# Six-rotor inspection drone with gimbal camera

**Who and why**
- Power-line, survey and rescue crews who must see, light up and speak to a site from the air.
- Sold through dealers, who train crews and hold spares and 44.4 V chargers.
- 200 aircraft a year.

**Flight**
- Payload 10 kg, counting camera, searchlight and loudspeaker. The payload mount alone must hold the full 10 kg.
- Hover for 1.15 hours at 1,900 W with these three aboard and no further payload.
- In that state 30 kg at most: two people lift it.
- With one rotor drive dead it must still bring the full load down under control.
- Landing at 1 m/s, fully loaded, does no damage.

**Camera and link**
- Zoom, thermal image and distance.
- Turns all the way round without end, and from 20° above the horizon to straight down.
- At least 80 mm off the ground when parked on grass.
- Video and control over 30 km.

**In the field**
- The body must fit a van space of 800 × 700 × 700 mm. Rotors and what carries them may travel with it or beside it.
- One person makes it ready in 10 minutes without tools.
- Crews replace a damaged rotor unit themselves, and cannot fit it in the wrong place.
- IP55.

**Must mate with**
- Customers' payloads: four M4 on an 80 mm square, and an M8 four-pin plug with 24 V, 1 A and CAN.

**Cost**
- Dealer price 25,000 dollars; parts and labour at most 11,000, cameras apart.

**Shop and suppliers**
- Machining, sheet metal, welding and printing in house or nearby. Suppliers for moulding in plastics and rubber, castings, forgings, extrusions, carbon laminate, coatings, cable looms and circuit boards.

**Design reasoning**

## What the aircraft has to lift and survive

Hover needs 1.15 h × 1,900 W = 2,185 Wh. Two packs of 44.4 V and 25 Ah hold 2,220 Wh and weigh 8 kg. The mass budget that goes with 1,900 W is 22.5 kg ready to fly.

I size drives and structure for about 33 kg, or 324 N, because moulded shells will be heavier than that budget.

- **Lift.** Each rotor gives 110 N at full speed, 660 N in all.
- **One drive dead.** I idle the opposite rotor too. The other four carry 324 / 4 = 81 N each.
- **Arm.** 110 N acts 534 mm outside the worst joint: 59 N·m.
- **Landing.** I estimate 510 N on each of four legs at 1 m/s, or 62 m/s² on everything aboard.

## Choices that set the layout

| Question | Option | Result at the brief's limits |
|---|---|---|
| Packing the rotors | Arms folded back | A side arm reaches 593 mm behind the hull's middle and the nose 330 ahead: 923 mm, over 800 |
| | **Arms unplugged** | Body alone is about 690 × 624 × 620 mm |
| Shells | Carbon laminate | Lighter, but 14 lay-ups an aircraft, 2,800 a year |
| | **Moulded glass-filled nylon** | Chosen for cost, not yet costed; costs mass and flight time |
| Energy | Three packs | 37 kg loaded; hover torque 2.1 N·m a motor, above its rated 2.0 |
| | **Two packs** | 1.9 N·m |
| Camera | Under the middle | Takes the place of the 10 kg payload |
| | **Under the nose** | Payload stays near the middle |

## Six arms, one pair of moulds

The rotors stand on a circle of 800 mm radius, so neighbours are 800 mm apart and 29-inch propellers, whose pods lean 6° inward, clear each other by about 57 mm. The hull is longer than wide, so the joints lie at radii of 266, 346 and 396 mm. The arms' shells differ only in their straight part, and stop pieces in one pair of moulds make all three lengths. That serves the cost aim.

Each arm is two half shells, 2 mm thick, bonded round an aluminium collar. Where the collar's skirt ends, 110 N × 442 mm = 49 N·m on about 4,000 mm³ gives 12 MPa in the nylon.

The collar's oval spigot, 60 mm long, slides into a socket in the hull. The oval takes twist, the length takes bending, and a toggle latch holds it home by hand. The bending stress in the spigot is 59 N·m / 2,295 mm³ = 26 MPa. A pin at one of six places in the socket, with a slot in the arm's plug carrier, keeps a wrong arm out before the contacts meet.

## Keeping arm bending out of the plastic hull

A bonded channel spar, 40 × 20 × 2 mm, runs inward from each socket between two aluminium plates, the partition and the deck. At the dowels a side arm brings 110 N × 709 mm = 78 N·m. Over 40 mm that is 1,950 N, shared by two 3 mm dowels: 138 MPa of shear. Both must share, so plates and spars are clamped and reamed as one stack. They stay a numbered set, and a spare is a whole set in a new hull, as the sockets are bonded in.

## Rotors

The motor drives the propeller directly and gives 2 N·m rated, 3.8 peak. Torque follows thrust:

- loaded hover: 3.8 × 324 / 660 = 1.9 N·m;
- one drive dead: 3.8 × 81 / 110 = 2.8 N·m, for a short descent only.

Two 6901 bearings, 15 mm apart, carry the shaft; a retainer screwed to its lower end takes the lift. The speed controller hangs under the motor in the same cooling air.

## Legs

The camera's clearance sets the leg height: the ball's underside is 94 mm up. The struts splay 31°. At the bracket's mouth 510 N × 174 mm = 89 N·m, and a 22 × 1 mm tube has 331 mm³: 267 MPa. That is close to the yield of 6061-T6, 276 MPa, so struts and floor frame are 7075-T6.

## Camera ball

Pan turns on two 6803 bearings, tilt on two 6801. Each axis has a 0.1 N·m torque motor without gears. Reaching 120°/s in 0.1 s is 21 rad/s²:

- tilt, ball about 0.5 kg: 0.0008 kg·m² × 21 = 0.02 N·m;
- pan, at most 0.7 kg × (0.072 m)² × 21 = 0.08 N·m.

A slip ring makes pan endless, and the tilt cable passes through a hollow trunnion. Pins in arc grooves stop tilt at 30° up and 110° down. The ball's cast back cools the cameras. A bayonet with a thumb screw releases the gimbal.

## Water, power and wiring

Foam gaskets seal cover and door, O-rings seal the arm joints, and a membrane vent lets the hull breathe. Pods stay open for cooling and drain; a bulkhead shuts them off from the arm.

Each pack feeds through its own ideal diode, and either can carry the 80 A of loaded hover. Every arm has a 40 A fuse, two 12 AWG wires and its own throttle pair. Two 5 V converters back each other up. The link antennas hang 598 mm apart on a boom under the tail, clear of the hull.

## Pieces, materials, processes

| Pieces | Material | Process and what it asks |
|---|---|---|
| Hull halves, arm shells, pod caps | PA6-GF30 | Injection moulding: thin, even walls, draft |
| Cover, door, yoke, ball front, plug carriers | PA12 | Powder printing: no tool for 200 a year |
| Sockets, collars, boom hub | 6061-T6 | Milling |
| Partition, deck, pod webs, payload plate, optical bench | 6061-T6 | Laser cutting, then drilling |
| Spars | 6061-T6 | Sawn channel, reamed with the plates |
| Motor bases, bells, drum, couplers | 6061-T6 | Turning |
| Floor frame; struts, skids | 7075-T6 | Laser cutting; sawn tube |
| Battery rails, pylons, radar bracket | 5052-H32 | Laser and bend, inner radius one thickness |
| Leg brackets, skid tees, ball back | A356 | Investment casting |
| Skid caps; gaskets | EPDM; foam | Rubber moulding; laser cutting |

Bought: motor windings and magnets, controllers, propellers, packs, latches, connectors, radios, radar, cameras, lamp and loudspeaker.

## Assembly and service

Floor frame, rails and side sensors go into the lower hull, then partition with spars and sockets, then the upper hull is bonded on. Legs, boom and gimbal follow. Power board and deck go in through the top hatch, which also serves repairs. Arms, packs and propellers come last. The bonded hull cannot be reopened.

## Check against the brief

- **Payload 10 kg:** lift and mount are met by calculation, 660 N of lift against 324; at landing the four payload posts take 10 kg × 62 m/s² = 620 N, 18 MPa in their M4 studs. Long hover isn't shown: 25.8 kg and about 8 kg of further payload make nearer 34 kg than 33, and 1.9 N·m is within a tenth of the motors' rated 2.0. Their heat at full load has to be worked out and measured. A payload longer than about 115 mm fore and aft meets the gimbal or covers the downward camera.
- **1.15 h at 1,900 W:** missed. The pieces add up to about 25.8 kg, not 22.5; I estimate 2,300 W, so 2,220 / 2,300 = 0.97 h with the packs run flat. Moulded shells are only part of the reason: they weigh about 3.5 kg in all, 2.6 litres at 1.36 kg. To reach both figures 3.3 kg must come out. Carbon laminate at half the shells' weight would save 1.8 kg, so the metal parts must give up 1.5 kg as well; whether they can, and at what cost, has to be worked out.
- **30 kg:** met by that estimate; to be weighed.
- **One drive dead:** to be tested. Lift suffices, but how long the motors bear 2.8 N·m has to be worked out, and yaw couples with tilting about one axis, so heading may be lost. I have the flight controller then let the aircraft turn, yet keep it level and on course; if it fails to do so on a tether at full load, the aircraft needs eight rotors, on a circle of about 1,045 mm radius to keep them 800 mm apart, and its mass and flight time must be worked out afresh.
- **Landing at 1 m/s:** to be tested. The floor ribs see an estimated 290 MPa. A skid that meets a stone with one end alone takes 510 N × 190 mm = 97 N·m on 270 mm³, 360 MPa, and would stay bent in 6061-T6. The skids are therefore 7075-T6 like the struts, which yields at about 500 MPa but costs more.
- **Zoom, thermal, distance:** met, one unit each.
- **Camera travel:** met, endless and 30° up to 110° down, against 20° and 90°. The view is not clear everywhere: lamp and loudspeaker block much of the level view astern, and the skids cross the side view about 26° down. There is no roll axis.
- **80 mm clearance:** met by the camera, 94 mm, which lets the skids sink 14 mm into grass, and their tubes bear after 5; the whip antenna hangs to 30 mm.
- **30 km link:** radio rated for it; to be tested.
- **Van space:** met, about 690 × 624 × 620 mm in 800 × 700 × 700.
- **10 minutes, no tools:** latches and door work by hand; time to be tested. The latches' M3 screws are cut to 7 mm, as 8 mm would stand 0.3 mm into the sockets' bores and catch the spigots.
- **No wrong fit:** met by the keys; crews swap a whole arm by its latch. Dealers must stock arms by position.
- **IP55:** to be tested.
- **Payload interface, 44.4 V:** met, four M4 on an 80 mm square and an M8 socket with 24 V, 1 A and CAN; a payload needs an opening for the plug, as the socket ends only 6 mm above its face.
- **Cost:** not costed; before release, parts and labour must be added up against 11,000 dollars, cameras apart, and the 25,000 dealer price checked. Moulded shells, the shared arm moulds and laser-cut plates serve it.

The model that follows doesn't have the lighter shells and metal parts that 1.15 h needs. A controlled descent on a dead drive must be shown on the tether before we release the aircraft. Is 0.97 h, less what you keep back for landing, enough for you, or shall we pursue lighter shells and metal parts?

design.py (build123d, millimetres) builds the pieces and their assembly, and ends with product, the parts list, where each made piece names the folder of its shop programs. Its other words: bodies: what moves as one, the first standing still; joins: how the copies of a body hold; joints: a tree, each at 0 in the pose drawn; stops: copies that meet at the end of a range; followers: pushed along until they touch; order: each copy with the way it comes from, and how far; show: about six seconds of the product at work; carries: the load of its use; yearly: how many are made in a year; spec: the ratings, loads, sizes and flows of such a product; drives: what moves each axis; tools: tool points with their payload; balances: it walks, flies, swims or balances; harnesses: wires and cables with their ends, holds and runs, cut to length; tolerances: datums, sizes and fits that matter, by piece. Part 1 of 4:

FILE: design.py
"""Six-rotor inspection drone with plug-in arms, a two-axis camera ball, an antenna boom and a lamp and speaker tray."""
import functools
import math

from build123d import *


def sin(angle):
    return math.sin(math.radians(angle))


def cos(angle):
    return math.cos(math.radians(angle))


def tan(angle):
    return math.tan(math.radians(angle))


def both(*points):
    """The points and their mirror images across x = 0."""
    return [(side * p[0], *p[1:]) for p in points for side in (1, -1)]


def ring(radius, count, first=0):
    return [(radius * cos(first + 360 * k / count), radius * sin(first + 360 * k / count)) for k in range(count)]


def grid(dx, dy, x=0, y=0):
    return [(x + i * dx / 2, y + j * dy / 2) for j in (-1, 1) for i in (-1, 1)]


CLEAR = {2: 2.4, 2.5: 2.9, 3: 3.4, 4: 4.5, 5: 5.5}  # ISO 273 medium
BOND = 0.1  # glue line
PRESS = 0.004  # on the radius of a bearing's pressed ring: k5 and N7
DRAFT = 1.5
LAP = 3  # the half-lap along every bonded seam

ARM_Z, BELLY_Z, CHIN_Z, TOP_Z = 483, 340, 417, 549
HULL_WALL, HULL_CORNER, HULL_EDGE, WAIST = 2.5, 12, 8, 66
# Levels: z, nose corner x and y, bulge of the nose, half width
BEAM = (ARM_Z, 104, -314, 16, 163, 108, 288)
UPPER_LEVELS = [BEAM, (497, 103, -312, 16, 162, 107, 287), (TOP_Z, 90, -238, 16, 134, 92, 232)]
LOWER_LEVELS = [BEAM, (475, 103.5, -313.5, 16, 162.5, 107.5, 287.5), (358, 94, -286, 5, 151, 92, 248.5), (BELLY_Z, 83, -278, 4, 140, 82, 242.5)]
BAY_TOP_Y, BAY_FOOT_Y = -205, -172  # the sloping front of the battery bay
FLOOR_Z = BELLY_Z + HULL_WALL
POST_X, POST_D, POST_Z = 182, 24, 576
BEACON_Y, BEACON_D, BEACON_Z = -218, 41, 577
HATCH = [(80, -166), (108, -62), (108, 62), (80, 180)]  # right half of the opening
COVER_LAP, COVER_H, GASKET_T = 15, 13, 1
COVER_SCREWS = both((60, -174), (116, -55), (116, 55), (58, 188))
COVER_SLOT = (4.4, 3.6)  # length, and width by ISO 273 coarse: the printed cover and the moulded hull shrink differently
DOOR_W, DOOR_Z0, DOOR_Z1, MULLION_W, DOOR_RIM, DOOR_SCREWS = 150, 351, 458, 12, 13, [*both((84, 26)), (0, -38)]
BELLY_HOLES = [(0, -156), (0, 150), (92, 135), (-100, 42), (0, 20)]  # cable ways
GROMMET_HOLE, INSERT_HOLE, INSERT_DEPTH = 14, 4, 8
SIDE_SENSOR_D = 20
BUTTON_Y, BUTTON_D = 212, 16
BREATHER, BREATHER_D = [(57, 28)], 12  # in the door, so that the barometer feels the air outside

# Arms: bearing from +x, kind, flank that carries the latch, and the propeller's angle to the arm
JOINT_R = {"Side": 266, "Front": 346, "Rear": 396}
ARMS = [(0, "Side", -1, -65), (60, "Rear", -1, -60), (120, "Rear", 1, -125), (180, "Side", 1, 65), (240, "Front", 1, -25), (300, "Front", -1, 15)]
ARM_W, ARM_H, ARM_R, ARM_WALL = 40, 54, 16, 2
ARM_STRAIGHT = 490  # the arms differ only in the length of this straight part, so one pair of moulds makes them all
# Sections of the swept part: radius, rise, height, width
ARM_ROWS = [(ARM_STRAIGHT, 0, ARM_H, ARM_W), (530, 4.5, 50.5, 38.5), (570, 9.5, 47, 37), (610, 14.5, 43.5, 35.5),
            (650, 19, 40, 34), (690, 23.5, 37, 33), (730, 28, 35.5, 32), (770, 32, 35, 32)]
ARM_FLARE = [(728, 28, 34.5, 31), (738, 29, 37, 35), (746, 30, 42, 44), (760, 32, 52, 66)]  # the blend into the pod
COLLAR_L, FLANGE_T = 32, 3
COLLAR_BORE = (33, 46.4, 12.6)  # width, height, radius
GLUE_L, PEGS, PEG_D = 60, (15, 45), 6  # the shells lap the collar, and their pegs stand in its holes
STUB_GAP, SOCKET_GLUE = 0.8, 0.4  # filled with adhesive: they take up the hull's shrinkage
BULKHEAD_R, BULKHEAD_HOLES = 712, {"power": (22, 12), "throttle": (32, 4)}  # height and diameter
SPIGOT_W, SPIGOT_H, SPIGOT_R, SPIGOT_L, SPIGOT_WALL, SPIGOT_PLAY = 27, 44, 11, 60, 2, 0.08
SOCKET_BORE, SOCKET_WEB, SOCKET_L, SEAL_CORD, MOUTH_L, MOUTH_ANGLE = 72, 4, 112, 1.5, 2.7, 30
# A pin in each socket and a slot in its arm's plug carrier: an arm goes home in its own socket only, and one way up
KEY_D, KEY_Z, KEY_ROWS = 3, -62, (-10, -2, 6)
KEYS, KEY_LETTERS = [(side, y) for side in (1, -1) for y in KEY_ROWS], "ABCDEF"
SPAR_H, SPAR_W, SPAR_WALL, SPAR_HOLES, SPAR_DOWEL_D = 40, 20, 2, (8, 26), 3
SPAR_START, SPAR_OPEN = {"Side": 74, "Front": 124, "Rear": 124}, (1, -1, 1, -1, -1, 1)
# Toggle latch, outward from the joint and up from the flank. Shut, the hasp's pivot lies 8 degrees past centre
KEEPER_X, LEVER_PIVOT, HASP_PIVOT, CATCH_PIVOT, LATCH_SCREWS = 19, (-9, 5), (-18, 3.8), (-41.5, 3), (-24, -33)
LEVER_OPEN, HASP_OPEN, CATCH_OPEN = 90, 130, 35
PLUG_PITCH = 30

# Pods and motors, from the pod's crease
POD_R, POD_RISE, POD_LEAN = 800, 35, 6
POD_PROFILE = [(47, -30), (50, -26), (59, 0), (49, 39)]
WEB_Z, WEB_T, WEB_D, WEB_GROOVE, WEB_KEY = 12, 3, 104, 3, (10, 47.5, 4)  # the key: x, y of its tip, width
VENT_R, VENT_D, LEAD_ANGLE = 39, 16, 30  # the phase leads pass one of the vents
MOTOR_SCREWS, CAP_SCREWS, PROP_SCREWS = ring(22, 4, 45), ring(VENT_R, 3), ring(11.5, 4, 45)
POD_CAP_D, POD_CAP_Z, POD_CAP_T = 88.6, -30, 2
ESC_SCREWS = ring(36, 2, 90)
STATOR_D, STATOR_BORE, STATOR_Z, STATOR_H, SLOTS, POLES = 80, 32, 26, 16, 36, 42
MOTOR_BEARING_Z = (21, 36)  # 6901: 12 x 24 x 6
BELL_D, BELL_TOP, CAN_D = 102, 57, 89
PROP_Z, PROP_HUB_D, PROP_HUB_T, PROP_PITCH = 59, 38, 9, 241  # 29 x 9.5 inch
BLADE = [(45, 36, 7), (80, 54, 6), (125, 68, 5.5), (180, 65, 5), (240, 54, 4), (300, 40, 3), (345, 27, 2), (368, 12, 1.2)]  # radius, chord, thickness

# Landing gear. A touchdown at 1 m/s and 33 kg puts 510 N on a leg: 270 MPa in the struts, 290 in the floor ribs and 360 in a skid that lands on one end, all of which are 7075
SKID_X, SKID_Z, SKID_D, SKID_L, SKID_Y = 297, 15, 20, 596, -5
STRUT_D, STRUT_Y, SPLAY, TUBE_WALL = 22, 88, 31, 1
LEG_L = (BELLY_Z - SKID_Z) / cos(SPLAY)
LEG_X = SKID_X - LEG_L * sin(SPLAY)
FITTING_D, STRUT_TOP, BRACKET_L, LEG_BOLT = 26, 14, 42, 24  # along the strut, from the belly
STRUT_FOOT, TEE_H, TEE_L = 14, 46, 44  # from the skid's axis
LEG_SCREWS, LEG_FLANGE = grid(22, 40), 7

# Inside the hull
FRAME_T, RAIL_T = 8, 1.5
FRAME_TOP = FLOOR_Z + FRAME_T
PACK_X, PACK_W, PACK_H, PACK_L, PACK_Y, PACK_PLAY = 40, 66, 104, 340, -120, 0.3
RAIL_Y0, RAIL_Y1, RAIL_SCREW_Y, TONGUE_W = PACK_Y - RAIL_T, 221, (-79, 50, 160), 12
GUIDE_Y, GUIDE_LUG, GUIDE_SCREW_X = 99, 4, 82.5
DOCK_Z, DOCK_PITCH = 40, 42
PLATE_T, PARTITION_T, DECK_T, PILLAR_L, BOARD_T, BOARD_LIFT, ISOLATOR_H = 2, 2.5, 3, 110, 1.6, 6, 8
PARTITION_Z = FRAME_TOP + PILLAR_L
DECK_Z = PARTITION_Z + PARTITION_T + SPAR_H
DECK_TOP = DECK_Z + DECK_T
POWER_Z, PILOT_Z = PARTITION_Z + PARTITION_T + BOARD_LIFT, DECK_TOP + ISOLATOR_H
PILLARS = grid(164, 136)
POWER_SIZE, POWER_SCREWS = (140, 200), [*grid(128, 188), *grid(128, 46)]
PILOT_SIZE, PILOT_SCREWS = (104, 72), grid(92, 28)
UNIT_SIZE = (44, 64, 16)  # cased receiver and radios
UNIT_SPOTS = {"RTK receiver": (0, -108, 180), "Data link": (34, 104, 0), "Backup radio": (-34, 104, 0)}
UNIT_SCREWS = both((27, 0))
STEREO_Y, STEREO_SCREWS = 20, both((PACK_X, 20))

# Nose
PANEL_T = 2
PANEL_SCREWS, RADAR_SCREWS = both((50, -286), (58, -222)), grid(38, 36, 0, -252)
RADAR_W, RADAR_H, RADAR_T, RADAR_Y, RADAR_Z = 128, 76, 18, -208, 363
RADAR_HOLES = grid(70, 40)

# Gimbal, from the ball's centre
GIMBAL_Y, BALL_Z, BALL_R, BALL_WALL, BALL_HALF, BALL_SPLIT, TILT_POSE = -175, 157, 63, 2, 50, 26, 12
# Windows: x, z, diameter, and the distance of the flat round them from the centre
WINDOWS = {"Thermal": (2, 23, 39, 55), "Ranger": (-26, -19, 42, 57.5), "Zoom": (15, -20, 48, 56.5)}
GLASS_T = 2
CHEEK_X, NECK_D, NECK_TOP, YOKE_R, YOKE_X, YOKE_W, YOKE_LEAN = 55, 38, 82, 72, 58, 26, 50
DRUM_D, DRUM_Z, DRUM_H = 135, 93, 43
NECK_SCREWS, TRUNNION_SCREWS, BRIDGE_SCREWS = ring(14, 3, 90), ring(16.5, 3, 60), ring(23.5, 2)
BENCH_T, BENCH_SCREWS, BACK_SCREWS = 2.5, ring(47.5, 4, 45), ring(45.5, 2, 90)
TILT_UP, TILT_DOWN, STOP_R, STOP_D = 30, 110, 26, 3  # a pin in each cheek runs in an arc groove of the ball
SERVO_SIZE, SERVO_SCREWS, PAN_BOARD_Y = (58, 32), both((25, 0)), 44
PAYLOAD_T, PAYLOAD_SCREWS, DAMPERS, DAMPER_H = 4, grid(80, 80, 0, -90), grid(52, 30), 20
PAYLOAD_Y, PAYLOAD_POST_L, PAYLOAD_SOCKET = -50, 12, (0, -28)
PAYLOAD_POSTS = grid(80, 80, 0, PAYLOAD_Y)  # free for a further payload: 4 x M4 on an 80 square
MOUNT_D, MOUNT_R, COUPLING_D, COUPLING_H, LOCK_ANGLE = 74, 26, 36, 16, 305
BAYONET_PINS, BAYONET_PIN_D, BAYONET_TURN = (0, 90, 180), 4, 26  # uneven, so that the gimbal goes in one way only

# Boom and tray
BOOM_Y, BOOM_Z, BOOM_D, BOOM_END = 150, 271, 16, 311
HUB_SIZE, HUB_SCREWS, HUB_KNOBS = (90, 32, 34), both((32, 12)), both((35, 0))
PYLON_T, PYLON_SCREWS = 2, grid(2 * PACK_X, 72, 0, BOOM_Y)
BLOCK_L, BLOCK_W, BLOCK_BORE, ANTENNA_X, ANTENNA_L, COUPLER_SEAT = 46, 22, 18, 34, 158, 22
LID_SCREWS, LID_T = grid(21, 16.8, 32.5), 1.5
TRAY_Z, TRAY_T, TRAY_Y, POST_W, SHOE_W, SHOE_H = 136, 3, 140, 14, 25, 20
LAMP_X, SPEAKER_X, FOOT_X = -82, 92, 81
STAY_FOOT, STAY_LEAN, STAY_BOLT_Z = 35, 20, 90
STAY_SCREW_X, FOOT_SCREWS, POST_L = 46, both((18, 0)), BOOM_Z - HUB_SIZE[2] / 2 - TRAY_Z - TRAY_T
CLAMP_S, CLAMP_Y = 110, 22

LOW = (Align.CENTER, Align.CENTER, Align.MIN)
HIGH = (Align.CENTER, Align.CENTER, Align.MAX)
CUT = Mode.SUBTRACT


# ---------------------------------------------------------------- sketches and features that several pieces share

def outline(points, radius=0, plane=Plane.XY):
    """A polygon with rounded corners, on a plane."""
    with BuildSketch(plane) as sketch:
        turning = sum(a[0] * b[1] - a[1] * b[0] for a, b in zip(points, [*points[1:], points[0]]))
        Polygon(*(points if turning > 0 else points[::-1]), align=None)
        if radius:
            fillet(sketch.vertices(), radius)
    return sketch.sketch


def mirrored(half):
    return [*half, *[(-x, y) for x, y in reversed(half)]]


def turned(profile):
    """The solid of a profile of (radius, z)."""
    with BuildPart() as part:
        revolve(outline(profile, plane=Plane.XZ), Axis.Z)
    return part.part


def rods(points, diameter, z0, z1, plane=Plane.XY):
    """Cylinders square to a plane, for bosses and holes."""
    with BuildPart() as part:
        with BuildSketch(plane.offset(z0)):
            with Locations(*points):
                Circle(diameter / 2)
        extrude(amount=z1 - z0)
    return part.part


def slab(x0, x1, width, z0, z1, y=0):
    with BuildPart() as part:
        with Locations((x0, y, z0)):
            Box(x1 - x0, width, z1 - z0, align=(Align.MIN, Align.CENTER, Align.MIN))
    return part.part


def half_oval(plane, base, height, radius, wall=0):
    """Half of an arm's section, standing on the parting with draft. With a wall: the room inside, which reaches past the parting."""
    half, top, past = base / 2 - wall, height - wall, 1 if wall else 0
    with BuildSketch(plane) as sketch:
        Polygon(*mirrored([(half + past * tan(DRAFT), -past), (half - top * tan(DRAFT), top)]), align=None)
        fillet(sketch.vertices().group_by(Axis.Y)[-1], radius - wall)
    return sketch.sketch


def cut_face(body, plane):
    with BuildPart() as part:
        add(body)
        face = section(section_by=plane)
    return face


CENTRE = [(0, 0)]


# ---------------------------------------------------------------- hull

def hull_level(level, inset=0, lift=0):
    z, nose_x, nose_y, bulge, half, tail_x, tail_y = level
    side = [(nose_x - 0.8 * inset, nose_y + inset), (half - inset, -WAIST), (half - inset, WAIST), (tail_x - 0.8 * inset, tail_y - inset)]
    with BuildSketch(Plane.XY.offset(z + lift)) as sketch:
        with BuildLine():
            Polyline(*mirrored(side))
            ThreePointArc(mirrored(side)[-1], (0, nose_y - bulge + inset), side[0])
        make_face()
        fillet([v for v in sketch.vertices() if abs(v.Y) > 2 * WAIST], HULL_CORNER - inset)
        fillet([v for v in sketch.vertices() if abs(v.Y) < 2 * WAIST], 60 - inset)
    return sketch.sketch


def level_edges(part, z):
    return [e for e in part.edges() if abs(e.bounding_box().min.Z - z) < 0.01 and e.bounding_box().size.Z < 0.01]


@functools.cache
def stub(bearing, kind, side, wall):
    """Half of an arm stub: straight round the socket, flaring into the hull."""
    end = JOINT_R[kind] - FLANGE_T - STUB_GAP + (1 if wall else 0)
    flare = {"Side": [(196, 0), (180, 1), (168, 5), (156, 15), (146, 17)]}.get(kind, [(302, 0), (282, 1.5), (260, 6), (235, 12), (190, 15)])

    def section(r, grow):
        rise = grow if side < 0 else 0.6 * grow
        plane = Plane((r * cos(bearing), r * sin(bearing), ARM_Z), (-side * sin(bearing), side * cos(bearing), 0), (cos(bearing), sin(bearing), 0))
        return half_oval(plane, ARM_W + 2 * grow, ARM_H / 2 + rise, ARM_R + 0.8 * grow, wall)

    with BuildPart() as part:
        loft([section(*row) for row in flare])
        extrude(section(*flare[0]), end - flare[0][0], dir=(cos(bearing), sin(bearing), 0))
    return part.part


def antenna_post(wall):
    """Its foot blends into the side stub."""
    r, knee = POST_D / 2 - wall, ARM_Z + 34
    with BuildPart() as part:
        with BuildSketch(Plane.XZ) as profile:
            Polygon((0, knee - 18), (r + 5.5, knee - 18), (r + (POST_Z - knee) * tan(DRAFT), knee), (r, POST_Z - wall), (0, POST_Z - wall), align=None)
            fillet(profile.vertices().sort_by(Axis.Y)[2], 50)
        revolve(axis=Axis.Z)
    return part.part


@functools.cache
def upper_body(wall=0):
    """The hull above the parting; with a wall, the room inside it."""
    beam, shoulder, top = UPPER_LEVELS
    with BuildPart() as part:
        loft([hull_level(beam, wall, -1 if wall else 0), hull_level(shoulder, wall, -0.4 * wall), hull_level(top, 0.5 * wall, -wall)], ruled=True)
        fillet(level_edges(part, TOP_Z - wall) + level_edges(part, shoulder[0] - 0.4 * wall), HULL_EDGE - wall)
        add([stub(bearing, kind, 1, wall) for bearing, kind, *_ in ARMS])
        with Locations(*both((POST_X, 0))):
            add(antenna_post(wall))
        with Locations((0, BEACON_Y, TOP_Z - 8)):
            Cone(BEACON_D / 2 - wall + (BEACON_Z - TOP_Z + 8) * tan(DRAFT), BEACON_D / 2 - wall, BEACON_Z - wall - TOP_Z + 8, align=LOW)
    return part.part


@functools.cache
def lower_body(wall=0):
    """The hull below the parting; with a wall, the room inside it."""
    beam, band, bilge, belly = LOWER_LEVELS
    lean = (BAY_FOOT_Y - BAY_TOP_Y) / (CHIN_Z - BELLY_Z)
    back = wall * math.hypot(1, lean)
    with BuildPart() as part:
        loft([hull_level(beam, wall, 1 if wall else 0), hull_level(band, wall, 0.2 * wall), hull_level(bilge, 1.04 * wall, 0.3 * wall), hull_level(belly, 0.65 * wall, wall)], ruled=True)
        fillet(level_edges(part, BELLY_Z + wall), HULL_EDGE - wall)
        with BuildSketch(Plane.YZ) as step:  # the step under the nose
            Polygon((-400, BELLY_Z - 10), (BAY_FOOT_Y + back + 10 * lean, BELLY_Z - 10), (BAY_TOP_Y + back - wall * lean, CHIN_Z + wall), (-400, CHIN_Z + wall), align=None)
            fillet(step.vertices().group_by(Axis.Y)[-1].sort_by(Axis.X)[-1], 4 + wall)
        extrude(amount=200, both=True, mode=CUT)
        on_step = [e for e in part.edges(Select.NEW) if e.bounding_box().size.X < 200 or e.center().Z < CHIN_Z - 10]
        fillet(on_step, 5 - wall)
        add([stub(bearing, kind, -1, wall) for bearing, kind, *_ in ARMS])
    return part.part


def tail_plane():
    """The outer face of the tail, its origin in the middle of the doorway."""
    high, low = LOWER_LEVELS[1:3]
    lean, z = (high[6] - low[6]) / (high[0] - low[0]), (DOOR_Z0 + DOOR_Z1) / 2
    return Plane((0, low[6] + lean * (z - low[0]), z), (-1, 0, 0), (0, 1, -lean))


def flank_plane(side):
    """The outer face of a rear flank, at its middle."""
    (a, b), (c, e) = [(Vector(side * level[4], WAIST, level[0]), Vector(side * level[5], level[6], level[0])) for level in LOWER_LEVELS[1:3]]
    return Plane((a + b + c + e) / 4, z_dir=(b + e - a - c).cross(a + b - c - e) * side)


TAIL, FLANKS = tail_plane(), [flank_plane(1), flank_plane(-1)]
LEG_SPOTS = [(side * LEG_X, y) for side in (1, -1) for y in (-STRUT_Y, STRUT_Y)]
LEG_HOLES = [(x + dx, y + dy) for x, y in LEG_SPOTS for dx, dy in LEG_SCREWS]
BELLY_SCREWS = [*LEG_HOLES, *PAYLOAD_SCREWS, *PAYLOAD_POSTS, *PYLON_SCREWS]


def doorway(side, play=0):
    """One of the two battery openings in the tail, which widen outward."""
    with BuildPart() as part:
        for y, grow in ((228, -play), (292, 1 - play)):
            with BuildSketch(Plane.XZ.offset(-y)):
                with Locations((side * (DOOR_W + MULLION_W) / 4, TAIL.origin.Z)):
                    RectangleRounded((DOOR_W - MULLION_W) / 2 + 2 * grow, DOOR_Z1 - DOOR_Z0 + 2 * grow, 4 + grow)
        loft()
    return part.part


def hatch():
    """The opening under the top cover."""
    with BuildPart() as part:
        extrude(outline(mirrored(HATCH), 14, Plane.XY.offset(TOP_Z - HULL_WALL - 0.5)), HULL_WALL + 1)
    return part.part


def latch_holes():
    """Notches in the parting for the latches' screws."""
    return [Rot(0, 0, bearing) * slab(JOINT_R[kind] + x - 2, JOINT_R[kind] + x + 2, 6, ARM_Z - LAP, ARM_Z + 2, flank * 19) for bearing, kind, flank, _ in ARMS for x in LATCH_SCREWS]


def parting_face(inset):
    """The plan of hull and stubs at the parting, made smaller by inset."""
    with BuildSketch(Plane.XY.offset(ARM_Z)) as sketch:
        add(hull_level(BEAM, inset))
        for bearing, kind, *_ in ARMS:
            add(cut_face(stub(0, kind, 1, inset), Plane.XY.offset(ARM_Z)), rotation=bearing)
    return sketch.sketch


def insert_bosses(points, z, way):
    """Bosses behind a wall whose outer face lies at z."""
    with BuildPart() as part:
        with Locations(*[Plane((x, y, z + way * (HULL_WALL - 0.5)), z_dir=(0, 0, way)) for x, y in points]):
            Cone(4.2, 3.9, INSERT_DEPTH, align=LOW)
    return part.part


def insert_holes(points, z, way):
    """Blind, so that no water gets past the inserts."""
    return rods(points, INSERT_HOLE, z - way, z + way * INSERT_DEPTH)


COVER_INSERTS, NOSE_INSERTS = (COVER_SCREWS, TOP_Z, -1), ([*PANEL_SCREWS, *RADAR_SCREWS], CHIN_Z, 1)


@functools.cache
def upper_moulding():
    with BuildPart() as part:
        add(upper_body())
        add(upper_body(HULL_WALL), mode=CUT)
        extrude(cut_face(part.part, Plane.XY.offset(ARM_Z)) & parting_face(HULL_WALL / 2 + BOND), LAP - BOND, dir=(0, 0, -1))
        add(insert_bosses(*COVER_INSERTS))
        add([hatch(), insert_holes(*COVER_INSERTS), *latch_holes()], mode=CUT)
    return part.part


def make_upper_hull():
    with BuildPart() as part:
        add(upper_moulding())
        add(rods([(0, BUTTON_Y)], BUTTON_D + 0.2, TOP_Z - 4, TOP_Z), mode=CUT)
        add(rods([*both((POST_X, 0)), (0, BEACON_Y)], 12, POST_Z - 4, BEACON_Z + 1), mode=CUT)
    return part.part


@functools.cache
def lower_moulding():
    with BuildPart() as part:
        add(lower_body())
        add(lower_body(HULL_WALL), mode=CUT)
        extrude(parting_face(HULL_WALL / 2 - BOND), LAP, dir=(0, 0, -1), mode=CUT)
        add(insert_bosses(*NOSE_INSERTS))
        add([doorway(1), doorway(-1), insert_holes(*NOSE_INSERTS), *latch_holes()], mode=CUT)
    return part.part


def make_lower_hull():
    with BuildPart() as part:
        add(lower_moulding())
        for points, diameter in ((BELLY_SCREWS, CLEAR[4]), (STEREO_SCREWS, CLEAR[3]), (BELLY_HOLES, GROMMET_HOLE), ([PAYLOAD_SOCKET], 8.2)):
            add(rods(points, diameter, BELLY_Z - 1, FLOOR_Z + 1), mode=CUT)
        add(rods(DOOR_SCREWS, 6, -4, 1, TAIL), mode=CUT)
        add([rods(CENTRE, SIDE_SENSOR_D + 0.2, -4, 1, flank) for flank in FLANKS], mode=CUT)
    return part.part


# ---------------------------------------------------------------- arms

POD = Location((POD_R, 0, POD_RISE), (0, -POD_LEAN, 0))  # in the arm's frame: x outward, z = 0 at the root's centre
SHELL_ROOT = {kind: r + COLLAR_L for kind, r in JOINT_R.items()}


def pod_body(wall=0):
    (low_r, low_z), (knee_r, knee_z), (wide_r, _), (top_r, top_z) = POD_PROFILE
    past, upper = 1 if wall else 0, (wide_r - top_r) / top_z
    mouth = [(low_r - 1.08 * wall, low_z - past), (low_r - 1.08 * wall, low_z + 0.3 * wall)] if wall else [(low_r, low_z)]
    with BuildPart() as part:
        with BuildSketch(Plane.XZ) as profile:
            Polygon((0, low_z - past), *mouth, (knee_r - 0.9 * wall, knee_z + 0.45 * wall), (wide_r - 1.05 * wall, 0),
                    (top_r - 1.03 * wall - past * upper, top_z + past), (0, top_z + past), align=None)
            fillet(profile.vertices().sort_by(Axis.X)[-2:], 5 - wall)
        revolve(axis=Axis.Z)
    return part.part


@functools.cache
def arm_body(wall=0):
    """The left half of an arm with its pod; with a wall, the room inside it."""
    def section(r, rise, height, width):
        return half_oval(Plane((r, 0, rise), (0, 0, -1), (1, 0, 0)), height, width / 2, ARM_R * min(width / ARM_W, height / 38), wall)

    with BuildPart() as part:
        with Locations(POD * Rot(0, 0, -90)):
            add(pod_body(wall))
        split(bisect_by=Plane.XZ.offset(1 if wall else 0), keep=Keep.BOTTOM)
        loft([section(*row) for row in ARM_FLARE])
        loft([section(*row) for row in ARM_ROWS])
        extrude(section(*ARM_ROWS[0]), ARM_STRAIGHT - SHELL_ROOT["Side"] + (1 if wall else 0), dir=(-1, 0, 0))
    return part.part


@functools.cache
def arm_half():
    """What both halves have in common, as the left one."""
    pegs, flank = [(root + x, 0) for root in SHELL_ROOT.values() for x in PEGS], ARM_WALL - ARM_W / 2
    with BuildPart() as bulkhead:  # keeps the pod's rain out of the arm
        extrude(outline([(BULKHEAD_R + x, y) for x, y in mirrored([(0.6, 0), (0.85, 20)])]), 60)
        add(arm_body(ARM_WALL / 2), mode=Mode.INTERSECT)
        add([rods([(0, z)], diameter, BULKHEAD_R - 2, BULKHEAD_R + 2, Plane.YZ) for z, diameter in BULKHEAD_HOLES.values()], mode=CUT)
    with BuildPart() as part:
        add(arm_body())
        add(arm_body(ARM_WALL), mode=CUT)
        add([web_seat(), bulkhead.part, rods(pegs, PEG_D - 2 * BOND, flank - 1, flank + 1.5, Plane.XZ)])
        add(rods(pegs, PEG_D - 2.6, flank, flank + 2, Plane.XZ), mode=CUT)
    return part.part


@functools.cache
def arm_moulding(hand):
    """The left half has the lap's tongue, the right half its rebate."""
    with BuildPart() as part:
        if hand == "left":
            add(arm_half())
            extrude((cut_face(arm_body(ARM_WALL / 2 + BOND), Plane.XZ) - cut_face(arm_body(ARM_WALL), Plane.XZ)) & cut_face(arm_body(), Plane.XZ), LAP, dir=(0, -1, 0))
        else:
            mirror(arm_half(), Plane.XZ)
            extrude(cut_face(arm_body(ARM_WALL / 2), Plane.XZ) - cut_face(arm_body(ARM_WALL + 0.3), Plane.XZ), LAP, dir=(0, -1, 0), mode=CUT)
        add(slab(ARM_STRAIGHT + 1, ARM_STRAIGHT + 4, LAP, -ARM_H, 0, -LAP / 2), mode=CUT)  # drain
    return part.part


def make_arm_shell(kind, hand):
    with BuildPart() as part:
        add(arm_moulding(hand))
        add(slab(0, SHELL_ROOT[kind], 2 * ARM_W, -ARM_H, ARM_H), mode=CUT)
    return part.part


def web_seat():
    """Two beads in the pod, with the web's groove between them and a key across it"""
    r, tip, low, high = WEB_D / 2 + BOND, WEB_D / 2 - WEB_GROOVE, WEB_Z - BOND, WEB_Z + WEB_T + BOND
    beads = [(56, low - 2.5), (tip, low - 1.3), (tip, low - 0.1), (r, low), (r, high), (tip, high + 0.1), (tip, high + 1.3), (53.2, high + 2.2)]
    x, y, width = WEB_KEY
    with BuildPart() as part:
        revolve(outline(beads, plane=Plane(POD * Rot(0, 0, 35) * Plane.XZ.location)), Axis(POD), 110)
        add(POD * slab(x - width / 2, x + width / 2, 4.2, low - 0.5, high + 0.5, y + 2.1))
    return part.part


def oval(width, height, radius, z0, z1):
    with BuildPart() as part:
        with BuildSketch(Plane.XY.offset(z0)):
            RectangleRounded(width, height, radius)
        extrude(amount=z1 - z0)
    return part.part


def spigot_oval(grow, z0, z1):
    return oval(SPIGOT_W + 2 * grow, SPIGOT_H + 2 * grow, SPIGOT_R + grow, z0, z1)


# The joint's pieces: z outward from the joint face, x toward the latch
def make_collar():
    with BuildPart() as part:
        add(spigot_oval(-SPIGOT_PLAY / 2, -SPIGOT_L, 0))
        chamfer(part.edges().group_by(Axis.Z)[0], 0.8)
        add(oval(ARM_W, ARM_H, ARM_R, 0, COLLAR_L))
        add(oval(ARM_W - 2 * (ARM_WALL + BOND), ARM_H - 2 * ARM_WALL - 0.8, ARM_R - ARM_WALL, COLLAR_L, COLLAR_L + GLUE_L))
        chamfer(part.edges().group_by(Axis.Z)[-1], 0.5)
        add([spigot_oval(-SPIGOT_WALL, -SPIGOT_L, 3), oval(*COLLAR_BORE, 3, COLLAR_L + GLUE_L)], mode=CUT)
        add(rods([(0, COLLAR_L + z) for z in PEGS], PEG_D, -ARM_W, ARM_W, Plane.YZ), mode=CUT)
        add(rods([(0, KEEPER_X)], 3, 0, ARM_W, Plane.YZ), mode=CUT)
    return part.part


PLUG_SCREWS, SEAT_CORNERS = ring(PLUG_PITCH / 2, 2, 90), grid(SPAR_W - 3, SPAR_H - 3)
PLUG_FACE, SEAT_FLOOR = -SPIGOT_L - 1, -SOCKET_BORE - SOCKET_WEB
PLUG_BACK, RECEPTACLE_BACK = PLUG_FACE + 16, -SOCKET_BORE - 14
SPAR_SEAT, RECEPTACLE_WINDOW = (SPAR_W + 2 * BOND, SPAR_H + 2 * BOND, 4.5), (15.5, 25, 4.5)
SOCKET_FLANK = ARM_W / 2 - HULL_WALL - SOCKET_GLUE


def make_socket():
    with BuildPart() as part:
        add([oval(ARM_W, ARM_H, ARM_R, -FLANGE_T, 0), oval(27, 45.6, 5.5, -SOCKET_L, SEAT_FLOOR)])
        add(oval(2 * SOCKET_FLANK, ARM_H - 2 * (HULL_WALL + SOCKET_GLUE), ARM_R - HULL_WALL - SOCKET_GLUE, SEAT_FLOOR, -FLANGE_T))
        add(spigot_oval(0, -SOCKET_BORE, 0), mode=CUT)
        with BuildSketch(Plane.XY.offset(-MOUTH_L)):  # one cone leads the arm in and squeezes its seal
            RectangleRounded(SPIGOT_W, SPIGOT_H, SPIGOT_R)
        extrude(amount=MOUTH_L, taper=-MOUTH_ANGLE, mode=CUT)
        add([oval(*SPAR_SEAT, -SOCKET_L, SEAT_FLOOR), rods(SEAT_CORNERS, 5, -SOCKET_L, SEAT_FLOOR)], mode=CUT)
        add([oval(*RECEPTACLE_WINDOW, SEAT_FLOOR, 0), rods(PLUG_SCREWS, 2.5, SEAT_FLOOR, 0)], mode=CUT)
        add([rods([(0, z) for z in LATCH_SCREWS], 3, 0, ARM_W, Plane.YZ), rods([(y, KEY_Z) for y in KEY_ROWS], KEY_D, -ARM_W, ARM_W, Plane.YZ)], mode=CUT)
    return part.part


# Partition, six spars and deck are clamped as one stack, each plate is drilled and reamed together with the flanges behind it, and they stay a numbered set
SPAR_NUTS, SPAR_PINS, CLINCH_HOLE = [(13, z) for z in SPAR_HOLES], [(5.5, z) for z in SPAR_HOLES], 5.4
DOWEL_PRESS_HOLE, DOWEL_SLIP_HOLE = SPAR_DOWEL_D - 0.02, SPAR_DOWEL_D + 0.02  # in the spars, which keep the dowels, and in the plates


def spar_length(kind):
    return JOINT_R[kind] + SEAT_FLOOR - 1 - SPAR_START[kind]


def make_spar(kind):
    """A channel, with z outward from its inner end"""
    with BuildPart() as part:
        with BuildSketch():
            Rectangle(SPAR_H, SPAR_W, align=(Align.CENTER, Align.MIN))
            with Locations((0, SPAR_WALL)):
                Rectangle(SPAR_H - 2 * SPAR_WALL, SPAR_W, align=(Align.CENTER, Align.MIN), mode=CUT)
        extrude(amount=spar_length(kind))
        add([rods(SPAR_NUTS, CLINCH_HOLE, -SPAR_H, SPAR_H, Plane.YZ), rods(SPAR_PINS, DOWEL_PRESS_HOLE, -SPAR_H, SPAR_H, Plane.YZ)], mode=CUT)
    return part.part


def make_plug_carrier(number):
    """Holds the arm's connector in the spigot's tip. Its tapered skirt finds the socket, and stops a wrong arm 11 short, before the contacts meet"""
    (side, y), tip = KEYS[number - 1], 0.5 - SOCKET_BORE
    with BuildPart() as part:
        with BuildSketch(Plane.XY.offset(-SPIGOT_L)):
            RectangleRounded(SPIGOT_W - 0.8, SPIGOT_H - 0.8, SPIGOT_R - 0.4)
        extrude(amount=tip + SPIGOT_L, taper=6)
        add(spigot_oval(-SPIGOT_WALL - BOND, -SPIGOT_L, -SPIGOT_L + 8))
        add([oval(19, 37, 7.5, tip, PLUG_FACE), oval(11.6, 21.6, 1, PLUG_FACE, 0), rods(PLUG_SCREWS, 1.75, PLUG_FACE, 0)], mode=CUT)
        with Locations((side * SPIGOT_W / 2, y, -SPIGOT_L)):
            Box(10, KEY_D + 0.6, SOCKET_BORE - SPIGOT_L, align=HIGH, mode=CUT)
    return part.part


def make_arm_plug():
    with BuildPart() as part:
        add([oval(11, 21, 1.5, PLUG_FACE, PLUG_BACK), oval(14, 36, 5, PLUG_FACE - 2, PLUG_FACE), oval(10, 20, 1.5, PLUG_FACE - 12, PLUG_FACE - 2)])
        chamfer(part.edges().group_by(Axis.Z)[0], 1)
        add(rods(PLUG_SCREWS, 2.6, PLUG_FACE - 2, PLUG_FACE), mode=CUT)
    return part.part


def make_arm_receptacle():
    with BuildPart() as part:
        add([oval(13, 23, 1.5, RECEPTACLE_BACK, PLUG_FACE - 2.5), oval(17.5, 36, 7, -SOCKET_BORE, 2 - SOCKET_BORE)])
        add([oval(10.2, 20.2, 1.5, PLUG_FACE - 12.5, 0), rods(PLUG_SCREWS, 2.6, RECEPTACLE_BACK, 0)], mode=CUT)
    return part.part


def make_arm_seal():
    with BuildPart() as part:
        path = spigot_oval(SEAL_CORD / 2 - 0.05, -SEAL_CORD / 2, 0).faces().sort_by(Axis.Z)[0].outer_wire()
        with BuildSketch(Plane(path @ 0, z_dir=path % 0)):
            Circle(SEAL_CORD / 2)
        sweep(path=path)
    return part.part


LATCH_FACE = Plane((ARM_W / 2, 0, 0), (0, 0, 1), (1, 0, 0))
LATCH_W, LATCH_BASE_T, LATCH_HOLES = 9.4, 1.2, [(x, 0) for x in LATCH_SCREWS]


def cross_pin(pivot, diameter, length):
    return rods([pivot], diameter, -length / 2, length / 2, Plane.XZ)


def make_latch_body():
    with BuildPart() as part:
        add(slab(-44, -39.6, LATCH_W, 0, 4.6))
        add(slab(-44, -39, 7.2, 0, 5), mode=CUT)
        add([slab(-44, -6, LATCH_W, 0, LATCH_BASE_T), slab(-11, -7, 7.2, 0, LEVER_PIVOT[1]), cross_pin(LEVER_PIVOT, 4, 7.2)])
        add([cross_pin(LEVER_PIVOT, 2, LATCH_W), cross_pin(CATCH_PIVOT, 1.5, 8)])
        add(rods(LATCH_HOLES, CLEAR[3], 0, 2), mode=CUT)
    return part.part


def make_latch_lever():
    with BuildPart() as part:
        extrude(outline([(-9, 2.5), (-9, 7.5), (-24, 7.5), (-39, 5.5), (-39, LATCH_BASE_T), (-14, LATCH_BASE_T)], plane=Plane.XZ), LATCH_W / 2, both=True)
        add(cross_pin(LEVER_PIVOT, 5, LATCH_W))
        extrude(outline([(0, 0), (0, 9), (-12, 9), (-12, 6.5), (-24, 6.5), (-39, 4.5), (-39, 0)], plane=Plane.XZ), LATCH_W / 2 - 1, both=True, mode=CUT)
        add(cross_pin(HASP_PIVOT, 2, 12.6))
        add([cross_pin(LEVER_PIVOT, 2.06, LATCH_W), rods(LATCH_HOLES, 6.2, 0, 9)], mode=CUT)
    return part.part


def make_latch_catch():
    """Sprung over the lever's tail; the lever's way down pushes it back."""
    with BuildPart() as part:
        extrude(outline([(-43, 3), (-40, 3), (-40, 5.5), (-38, 5.75), (-40.5, 8.5), (-43, 8.5)], plane=Plane.XZ), 3.5, both=True)
        add(cross_pin(CATCH_PIVOT, 3, 7))
        add(cross_pin(CATCH_PIVOT, 1.56, 7), mode=CUT)
    return part.part


def make_latch_hasp():
    """Its keyhole lies under the keeper's head until the lever is up."""
    x, z = HASP_PIVOT
    with BuildPart() as part:
        with BuildSketch(Plane.XY.offset(z - 1)):
            with Locations((8, 0)):
                SlotOverall(38, 15)
            with Locations((x / 2, 0)):
                Rectangle(-x, 12.6)
            with Locations((KEEPER_X - 8.5, 0)):
                SlotOverall(22.1, 5.1, mode=CUT)
            with Locations((KEEPER_X - 8, 0)):
                Circle(4.4, mode=CUT)
        extrude(amount=2)
        add(cross_pin(HASP_PIVOT, 4.4, 12.6))
        extrude(outline([(KEEPER_X + 3, z - 1), (28, z - 1), (28, z + 0.7)], plane=Plane.XZ), 8, both=True, mode=CUT)
        add([cross_pin(HASP_PIVOT, 2.06, 12.6), slab(-25, -5, LATCH_W + 0.2, 0, 9)], mode=CUT)
    return part.part


def make_keeper():
    with BuildPart() as part:
        add(turned([(0, -4), (1.5, -4), (1.5, 0), (5, 0), (5, 2), (2.5, 2.8), (2.5, 5.6), (3.5, 6.6), (3.5, 7.5), (0, 7.5)]))
        add(hexagon(2.5, 5.5, 7.5), mode=CUT)
    return part.part


# ---------------------------------------------------------------- pods and motors

def make_pod_web():
    """Carries the motor and its controller"""
    with BuildPart() as part:
        with BuildSketch():
            Circle(WEB_D / 2)
            Circle(15, mode=CUT)
            with Locations(*[p for k, p in enumerate(ring(VENT_R, 12)) if k % 4 and k % 6 != 3]):
                Circle(VENT_D / 2, mode=CUT)
            with Locations(*[(WEB_KEY[0], side * (WEB_KEY[1] + 4.7)) for side in (1, -1)]):
                Rectangle(WEB_KEY[2] + 0.3, 10, mode=CUT)
        extrude(amount=WEB_T)
        add([rods(MOTOR_SCREWS, CLEAR[4], 0, WEB_T), rods([*CAP_SCREWS, *ESC_SCREWS], 3, 0, WEB_T)], mode=CUT)
    return part.part


POD_CAP_FACE = [(0, 3), (29, 3), (33, 0), (POD_CAP_D / 2, 0), (POD_CAP_D / 2 + 0.2, 5)]


def make_pod_cap():
    with BuildPart() as part:
        add(turned([*POD_CAP_FACE, (43, 5), (42.8, POD_CAP_T), (33.7, POD_CAP_T), (29.7, 3 + POD_CAP_T), (0, 3 + POD_CAP_T)]))
        add(rods(ring(VENT_R, 12), CLEAR[3], 0, POD_CAP_T), mode=CUT)  # three screws, nine drains
        with BuildSketch():  # cooling air for controller and motor
            for y in range(-21, 22, 7):
                with Locations((0, y)):
                    SlotOverall(2 * math.sqrt(27 ** 2 - y ** 2), 3.5)
        extrude(amount=6, mode=CUT)
    return part.part


MOTOR_BASE = [(12.4, 13), (14.4, 13), (14.8, 13.4), (14.8, 15), (27, 15), (27, 22), (18, 22), (18, STATOR_Z), (STATOR_BORE / 2 - 0.02, STATOR_Z),
              (STATOR_BORE / 2 - 0.02, 43), (15.5, 43.5), (11, 43.5), (11, 42), (12 - PRESS, 42), (12 - PRESS, 13.4)]
CIRCLIP_GROOVE = (25.2, 19.7, MOTOR_BEARING_Z[0])  # DIN 472 for a bore of 24: diameter, from, to
BEARING_SPACER = [(10.9, 27), (11.95, 27), (11.95, 36), (10.9, 36)]
ROTOR_SPACER = [(6.05, 0), (7.75, 0), (7.75, 9), (6.05, 9)]
RETAINER = [(2.25, 19), (7.75, 19), (7.75, 21), (2.25, 21)]
MOTOR_SHAFT = [(0, 21.2), (5.5, 21.2), (6, 21.7), (6, 50.5), (6.02, 51), (6.02, BELL_TOP), (7.5, BELL_TOP), (7.5, 58.9), (4.98, 58.9), (4.98, 65.5), (4.5, 66), (0, 66)]
BELL = [(CAN_D / 2 + 0.5, 42), (48, 42), (48, 46), (BELL_D / 2, 46), (BELL_D / 2, BELL_TOP - 4), (BELL_D / 2 - 7, BELL_TOP), (17, BELL_TOP), (17, PROP_Z), (7.6, PROP_Z),
        (7.6, BELL_TOP), (6, BELL_TOP), (6, 51), (43, 51), (43, 48), (CAN_D / 2 + 0.03, 48), (CAN_D / 2 + 0.03, 42.5)]
FAN_NOTCHES = ring(48.3, 18)


def make_motor_base():
    with BuildPart() as part:
        add(turned(MOTOR_BASE))
        add([rods(MOTOR_SCREWS, 4, 15, 22), rods(CENTRE, *CIRCLIP_GROOVE)], mode=CUT)
    return part.part


def make_bearing_spacer():
    return turned(BEARING_SPACER)


def make_rotor_spacer():
    return turned(ROTOR_SPACER)


def make_retainer():
    return turned(RETAINER)


PITCH = {2: 0.4, 2.5: 0.45, 3: 0.5, 4: 0.7, 5: 0.8, 6: 1}


def blind_thread(size, depth, mouths, inward):
    """Blind tapped holes, drilled three pitches deeper."""
    core, end = (size - PITCH[size]) / 2, depth + 3 * PITCH[size]
    with BuildPart() as part:
        with Locations(*[Plane(mouth, z_dir=inward) for mouth in mouths]):
            add(turned([(0, 0), (size / 2, 0), (size / 2, depth), (core, depth), (core, end), (0, end + 0.6 * core)]))
    return part.part


def make_motor_shaft():
    with BuildPart() as part:
        add(turned(MOTOR_SHAFT))
        add(blind_thread(4, 9, [(0, 0, MOTOR_SHAFT[0][1])], (0, 0, 1)), mode=CUT)
    return part.part


def make_bell():
    with BuildPart() as part:
        add(turned(BELL))
        with BuildSketch(Plane.XY.offset(51)) as windows:  # six spokes
            Circle(41.5)
            Circle(18, mode=CUT)
            for angle in (0, 60, 120):
                Rectangle(BELL_D, 6, rotation=angle, mode=CUT)
            fillet(windows.vertices(), 4.5)
        extrude(amount=BELL_TOP - 51, mode=CUT)
        add([rods(PROP_SCREWS, 3, 51, PROP_Z), rods(FAN_NOTCHES, 5, 42, 45.5)], mode=CUT)
    return part.part


@functools.cache
def make_stator():
    with BuildPart() as part:
        with BuildSketch(Plane.XY.offset(STATOR_Z)):
            Circle(27)
            Circle(STATOR_BORE / 2, mode=CUT)
            with PolarLocations(32.5, SLOTS):
                Rectangle(13, 2.2)
            with PolarLocations(STATOR_D / 2 - 0.8, SLOTS):
                Rectangle(1.4, 5.4)
        extrude(amount=STATOR_H)
    return part.part


def make_winding():
    with BuildPart() as part:
        with BuildSketch(Plane.XY.offset(STATOR_Z - 2)):
            with PolarLocations(33, SLOTS):
                Rectangle(10, 4.4)
        extrude(amount=STATOR_H + 4)
        add(tube(74, 60, STATOR_Z - 3, STATOR_Z - 2))
        add(make_stator(), mode=CUT)
    return part.part


def make_magnet_ring():
    with BuildPart() as part:
        add(tube(CAN_D, CAN_D - 3.4, STATOR_Z - 1, 48))
        with BuildSketch(Plane.XY.offset(STATOR_Z)):
            with PolarLocations(41.8, POLES):
                Rectangle(2.6, 5)
        extrude(amount=STATOR_H)
    return part.part


AEROFOIL = [(0.5, 0), (0.38, 0.42), (0.1, 0.62), (-0.25, 0.4), (-0.5, 0), (-0.25, -0.14), (0.1, -0.36), (0.38, -0.34)]


def make_propeller(hand):
    """hand is 1 for a propeller that turns anticlockwise, seen from above."""
    with BuildPart() as blade:
        for r, chord, thick in [(12, 26, 6.5), *BLADE]:
            twist = min(math.degrees(math.atan(PROP_PITCH / (2 * math.pi * r))), (r - 12) / 3, 21)
            points = [(u * chord, v * thick) for u, v in AEROFOIL]
            with BuildSketch(Plane((r, 0, PROP_HUB_T / 2 - 0.8 + r / 60), (0, 1, 0), (1, 0, 0))):
                with BuildLine():
                    Spline(*[(hand * (u * cos(twist) - v * sin(twist)), u * sin(twist) + v * cos(twist)) for u, v in points], periodic=True)
                make_face()
        loft()
    with BuildPart() as part:
        Cylinder(PROP_HUB_D / 2, PROP_HUB_T, align=LOW)
        with PolarLocations(0, 2):
            add(blade.part)
        add([rods(CENTRE, 10, 0, PROP_HUB_T), rods(PROP_SCREWS, 3.2, 0, PROP_HUB_T)], mode=CUT)
    return part.part


def make_clamp_plate():
    with BuildPart() as part:
        add(tube(PROP_HUB_D - 4, 10, 0, PLATE_T))
        add(rods(PROP_SCREWS, CLEAR[3], 0, PLATE_T), mode=CUT)
    return part.part


ESC_W, ESC_LUG, PHASE_SOCKET = 34, 13, (27, -14, -8)


def make_speed_controller():
    with BuildPart() as part:
        add([oval(ESC_W, 60, 3, -12, 5), slab(ESC_W / 2 - 1, 32, 10, -18, 2, PHASE_SOCKET[1] - 5)])
        with Locations((0, 0, -12)):
            with GridLocations(5, 0, 6, 1):
                Box(1.5, 54, 5, align=HIGH)
        with Locations(*[(0, 0.92 * y, WEB_Z) for _, y in ESC_SCREWS]):
            Box(9, 14, ESC_LUG, align=HIGH)
        add(rods(ESC_SCREWS, CLEAR[3], -5, WEB_Z), mode=CUT)
    return part.part


# ---------------------------------------------------------------- landing gear

DOWN_LEG = Plane((0, 0, 0), (cos(SPLAY), 0, sin(SPLAY)), (sin(SPLAY), 0, -cos(SPLAY)))
LEG_BOLT_AT, LEG_BOSS = (LEG_BOLT * sin(SPLAY), -LEG_BOLT * cos(SPLAY)), FITTING_D / 2 + 0.5

STRUT_L, STRUT_SEAT, SKID_SEAT = LEG_L - STRUT_TOP - STRUT_FOOT, STRUT_D + 2 * BOND, SKID_D + 2 * BOND
# The bracket's z runs down the strut
UNDER_BELLY = Plane(DOWN_LEG.location.inverse())
BRACKET_CORE, BRACKET_VENT = [(0, 6), (4.5, 6), (9.8, 13)], 8


def bracket_casting():
    with BuildPart() as part:
        add(turned([(0, -8), (10, -8), (11, 5), (FITTING_D / 2, 12), (FITTING_D / 2, BRACKET_L - 1), (FITTING_D / 2 - 0.7, BRACKET_L), (0, BRACKET_L)]))
        split(bisect_by=UNDER_BELLY, keep=Keep.BOTTOM)
        add(UNDER_BELLY.location * oval(32, 50, 5, -LEG_FLANGE, 0))
        fillet([e for e in part.edges(Select.NEW) if UNDER_BELLY.to_local_coords(e @ 0.5).Z < -1], 0.6)
        add(rods([(0, LEG_BOLT)], 11, -LEG_BOSS, LEG_BOSS, Plane.XZ))
    return part.part


def make_leg_bracket():
    with BuildPart() as part:
        add(bracket_casting())
        add(turned([*BRACKET_CORE, (BRACKET_CORE[-1][0], STRUT_TOP), (STRUT_SEAT / 2, STRUT_TOP), (STRUT_SEAT / 2, BRACKET_L), (0, BRACKET_L)]), mode=CUT)
        add(UNDER_BELLY.location * turned([(0, 0), (BRACKET_VENT / 2, 0), (BRACKET_VENT / 2, -7), (0, -9.4)]), mode=CUT)
        add([rods(LEG_SCREWS, CLEAR[4], -LEG_FLANGE, 0, UNDER_BELLY), rods([(0, LEG_BOLT)], CLEAR[5], -LEG_BOSS, LEG_BOSS, Plane.XZ)], mode=CUT)
    return part.part


def tee_casting():
    with BuildPart() as part:
        add(rods(CENTRE, SKID_D + 4.6, -TEE_L / 2, TEE_L / 2, Plane.XZ))
        chamfer(part.edges().filter_by(GeomType.CIRCLE), 0.8)
        add(turned([(0, 0), (10, 0), (FITTING_D / 2, 13), (FITTING_D / 2, TEE_H - 1), (FITTING_D / 2 - 0.7, TEE_H), (0, TEE_H)]))
        fillet(part.edges(Select.NEW), 0.5)
    return part.part


def make_skid_tee():
    with BuildPart() as part:
        add(tee_casting())
        add([rods(CENTRE, SKID_SEAT, -TEE_L, TEE_L, Plane.XZ), rods(CENTRE, STRUT_SEAT, STRUT_FOOT, TEE_H)], mode=CUT)
    return part.part


def tube(outer, inner, z0, z1):
    return turned([(inner / 2, z0), (outer / 2, z0), (outer / 2, z1), (inner / 2, z1)])


def make_strut():
    with BuildPart() as part:
        add(tube(STRUT_D, STRUT_D - 2 * TUBE_WALL, 0, STRUT_L))
        add(rods([(0, LEG_BOLT - STRUT_TOP)], CLEAR[5], -STRUT_D, STRUT_D, Plane.XZ), mode=CUT)
    return part.part


def make_skid():
    return tube(SKID_D, SKID_D - 2 * TUBE_WALL, 0, SKID_L)


SKID_CAP_L, SKID_CAP_BORE = 22, SKID_D - 1  # stretched by 5%


def make_skid_cap():
    with BuildPart() as part:
        add(rods(CENTRE, 2 * SKID_Z, -SKID_CAP_L, 9))
        fillet(part.edges().sort_by(Axis.Z)[-1], 13)
        add(turned([(0, -SKID_CAP_L), (SKID_CAP_BORE / 2, -SKID_CAP_L), (SKID_CAP_BORE / 2, 0), (8, 0), (4, 4), (0, 4)]), mode=CUT)
    return part.part


def make_antenna_holder():
    with BuildPart() as part:
        add(rods(CENTRE, STRUT_D + 6, -12, 12, DOWN_LEG))
        with BuildSketch(Plane.XY.offset(-8)):
            with Locations((0, CLAMP_Y - 6)):
                SlotOverall(26, 14, rotation=90)
        extrude(amount=6)
        add([rods(CENTRE, STRUT_SEAT, -30, 30, DOWN_LEG), rods([(0, CLAMP_Y)], 6.4, -8, 0)], mode=CUT)
    return part.part


# ---------------------------------------------------------------- inside the hull

RAIL_SCREWS = both(*[(PACK_X, y) for y in RAIL_SCREW_Y])
UNIT_HOLES = [(x + dx, y + dy) for x, y, _ in UNIT_SPOTS.values() for dx, dy in UNIT_SCREWS]


def make_floor_frame():
    """The floor ribs, which take the bolts of legs, payload and boom. The cross ribs are widest where holes pierce them."""
    edge = [(66, 8), (76, 10), (94, 10), (LEG_X + 17, 6)]
    cross_rib = outline(mirrored([*[(x, -y) for x, y in edge], *edge[::-1]]))
    with BuildPart() as part:
        with BuildSketch() as ribs:
            with Locations(*both((PACK_X, 28))):
                Rectangle(12, 332)
            with Locations(*[(0, y + dy) for y in (-STRUT_Y, STRUT_Y) for dy in (-20, 20)]):
                add(cross_rib)
            fillet(ribs.vertices(), 4)
        extrude(amount=FRAME_T)
        add([rods([*BELLY_SCREWS, *PILLARS], 4, 0, FRAME_T), rods([*RAIL_SCREWS, *STEREO_SCREWS], 3, 0, FRAME_T)], mode=CUT)
    return part.part


def bent_strip(points, thickness, plane):
    """The section of bent sheet about its middle line; the inner radius is one thickness."""
    with BuildSketch(plane) as sketch:
        with BuildLine():
            middle = FilletPolyline(*points, radius=1.5 * thickness)
        path = Wire(middle.edges())
        across = (path % 0).cross(Vector(0, 0, thickness / 2))
        add(Shell.sweep(Edge.make_line(path @ 0 - across, path @ 0 + across), path).faces())
    return sketch.sketch


RAIL_W, GUIDE_SCREWS = PACK_W + 2 * (PACK_PLAY + RAIL_T), grid(2 * GUIDE_SCREW_X, 2 * GUIDE_Y)


def make_battery_rail():
    """A ramp and two flares gather the pack. It stops on the flanged upright, whose tongue stands in the partition."""
    half, mid, mouth, face = (RAIL_W - RAIL_T) / 2, RAIL_T / 2, RAIL_Y1 + 3, RAIL_Y0 + RAIL_T / 2
    with BuildPart() as part:
        extrude(bent_strip([(-half, 16), (-half, mid), (half, mid), (half, 16)], RAIL_T, Plane.XZ.offset(-RAIL_Y1)), RAIL_Y1 - RAIL_Y0 - 8, dir=(0, -1, 0))
        extrude(bent_strip([(RAIL_Y1, mid), (mouth, mid), (mouth + 11, mid - 4)], RAIL_T, Plane.YZ), 27, both=True)
        for side in (1, -1):
            extrude(bent_strip([(side * half, RAIL_Y1), (side * half, mouth), (side * (half + 3), mouth + 10)], RAIL_T, Plane.XY.offset(5)), 11, dir=(0, 0, 1))
        extrude(bent_strip([(RAIL_Y0 + 8, mid), (face, mid), (face, 16)], RAIL_T, Plane.YZ), 27, both=True)
        extrude(bent_strip(mirrored([(29.5, face - 10), (29.5, face)]), RAIL_T, Plane.XY.offset(16)), PACK_H - 16, dir=(0, 0, 1))
        extrude(outline(mirrored([(TONGUE_W, PACK_H), (TONGUE_W / 2, PILLAR_L - 1), (TONGUE_W / 2, PILLAR_L + 3), (TONGUE_W / 2 - 2, PILLAR_L + 5)]), plane=Plane.XZ.offset(-PACK_Y)), RAIL_T)
        add(rods([(0, y) for y in RAIL_SCREW_Y], CLEAR[3], 0, RAIL_T), mode=CUT)
        for y0, y1 in zip(RAIL_SCREW_Y, [*RAIL_SCREW_Y[1:], RAIL_Y1]):
            with Locations((0, (y0 + y1) / 2)):
                add(oval(38, y1 - y0 - 20, 12, 0, RAIL_T), mode=CUT)
        with Locations(Plane((0, RAIL_Y0, DOCK_Z), (1, 0, 0), (0, 1, 0))):
            add([oval(29.5, 19, 2, 0, RAIL_T), rods(both((DOCK_PITCH / 2, 0)), CLEAR[3], 0, RAIL_T), rods([(0, -38)], 32, 0, RAIL_T)], mode=CUT)
    return part.part


def make_pack_guide():
    """Hangs under the partition and holds both packs' tops, down and sideways."""
    roof = PILLAR_L - RAIL_T - PACK_H - PACK_PLAY
    with BuildPart() as part:
        extrude(outline(mirrored([(87, 0), (87, -GUIDE_LUG), (78, -GUIDE_LUG), (78, -13)]), plane=Plane.XZ), 9, both=True)
        for x in (PACK_X, -PACK_X):
            for y, flare in ((-9, 2.5), (-3, 0), (3, 0), (9, 2.5)):
                with BuildSketch(Plane.XZ.offset(y)):
                    with Locations((x, flare - roof)):
                        Rectangle(PACK_W + 2 * (PACK_PLAY + flare), 20, align=(Align.CENTER, Align.MAX))
            loft(ruled=True, mode=CUT)
        add([rods(both((GUIDE_SCREW_X, 0)), CLEAR[3], -GUIDE_LUG, 0), rods([(x, math.copysign(GUIDE_Y, y) - y) for x, y in POWER_SCREWS[:4]], 4, -1, 0)], mode=CUT)
    return part.part


def make_battery_socket():
    with BuildPart() as part:
        add([oval(26, 18, 2, -16, 13), oval(52, 24, 4, -7, 0)])
        chamfer(part.edges().group_by(Axis.Z)[-1], 1.5)
        add(rods(both((DOCK_PITCH / 2, 0)), 3, -7, 0), mode=CUT)
    return part.part


def make_battery_contact():
    """A louvre strip on the flank of the socket's nose, bent 0.5 further than it sits and drawn a tenth into the pack: it follows the pack's play."""
    with BuildPart() as part:
        with BuildSketch(Plane.XZ):
            with BuildLine():
                ThreePointArc((13, 2.5), (14.1, 7), (13, 11.5))
                ThreePointArc((13, 3), (13.8, 7), (13, 11))
                Line((13, 2.5), (13, 3))
                Line((13, 11), (13, 11.5))
            make_face()
        extrude(amount=6.5, both=True)
    return part.part


def make_battery():
    with BuildPart() as part:
        Box(PACK_W, PACK_L, PACK_H, align=(Align.CENTER, Align.MIN, Align.MIN))
        fillet(part.edges().filter_by(Axis.Y), 4)
        chamfer(part.edges().group_by(Axis.Y)[0], 2)
        Box(10, 3 * PACK_L, 5, mode=CUT)
        with Locations(Plane((0, 0, DOCK_Z - RAIL_T), (1, 0, 0), (0, 1, 0))):
            add([oval(28, 20, 3, 0, 13), rods(both((DOCK_PITCH / 2, 0)), 8, 0, 2.5)], mode=CUT)  # clear of the socket's nose: only the sprung contacts touch
        extrude(outline([(PACK_L, 60), (PACK_L, 78), (PACK_L - 4, 78), (PACK_L - 4, 88), (PACK_L - 18, 88), (PACK_L - 18, 60)], plane=Plane.YZ), 25, both=True, mode=CUT)  # grip
    return part.part


def spar_points(holes):
    """Where holes of the six spars lie in the hull."""
    return [tuple(Vector(SPAR_START[kind] + z, side * (y - SPAR_W / 2)).rotate(Axis.Z, bearing))[:2] for (bearing, kind, *_), side in zip(ARMS, SPAR_OPEN) for y, z in holes]


SPAR_SCREWS, SPAR_DOWELS = spar_points(SPAR_NUTS), spar_points(SPAR_PINS)
SPAR_SCREW_HOLE = 4.3  # ISO 273 fine
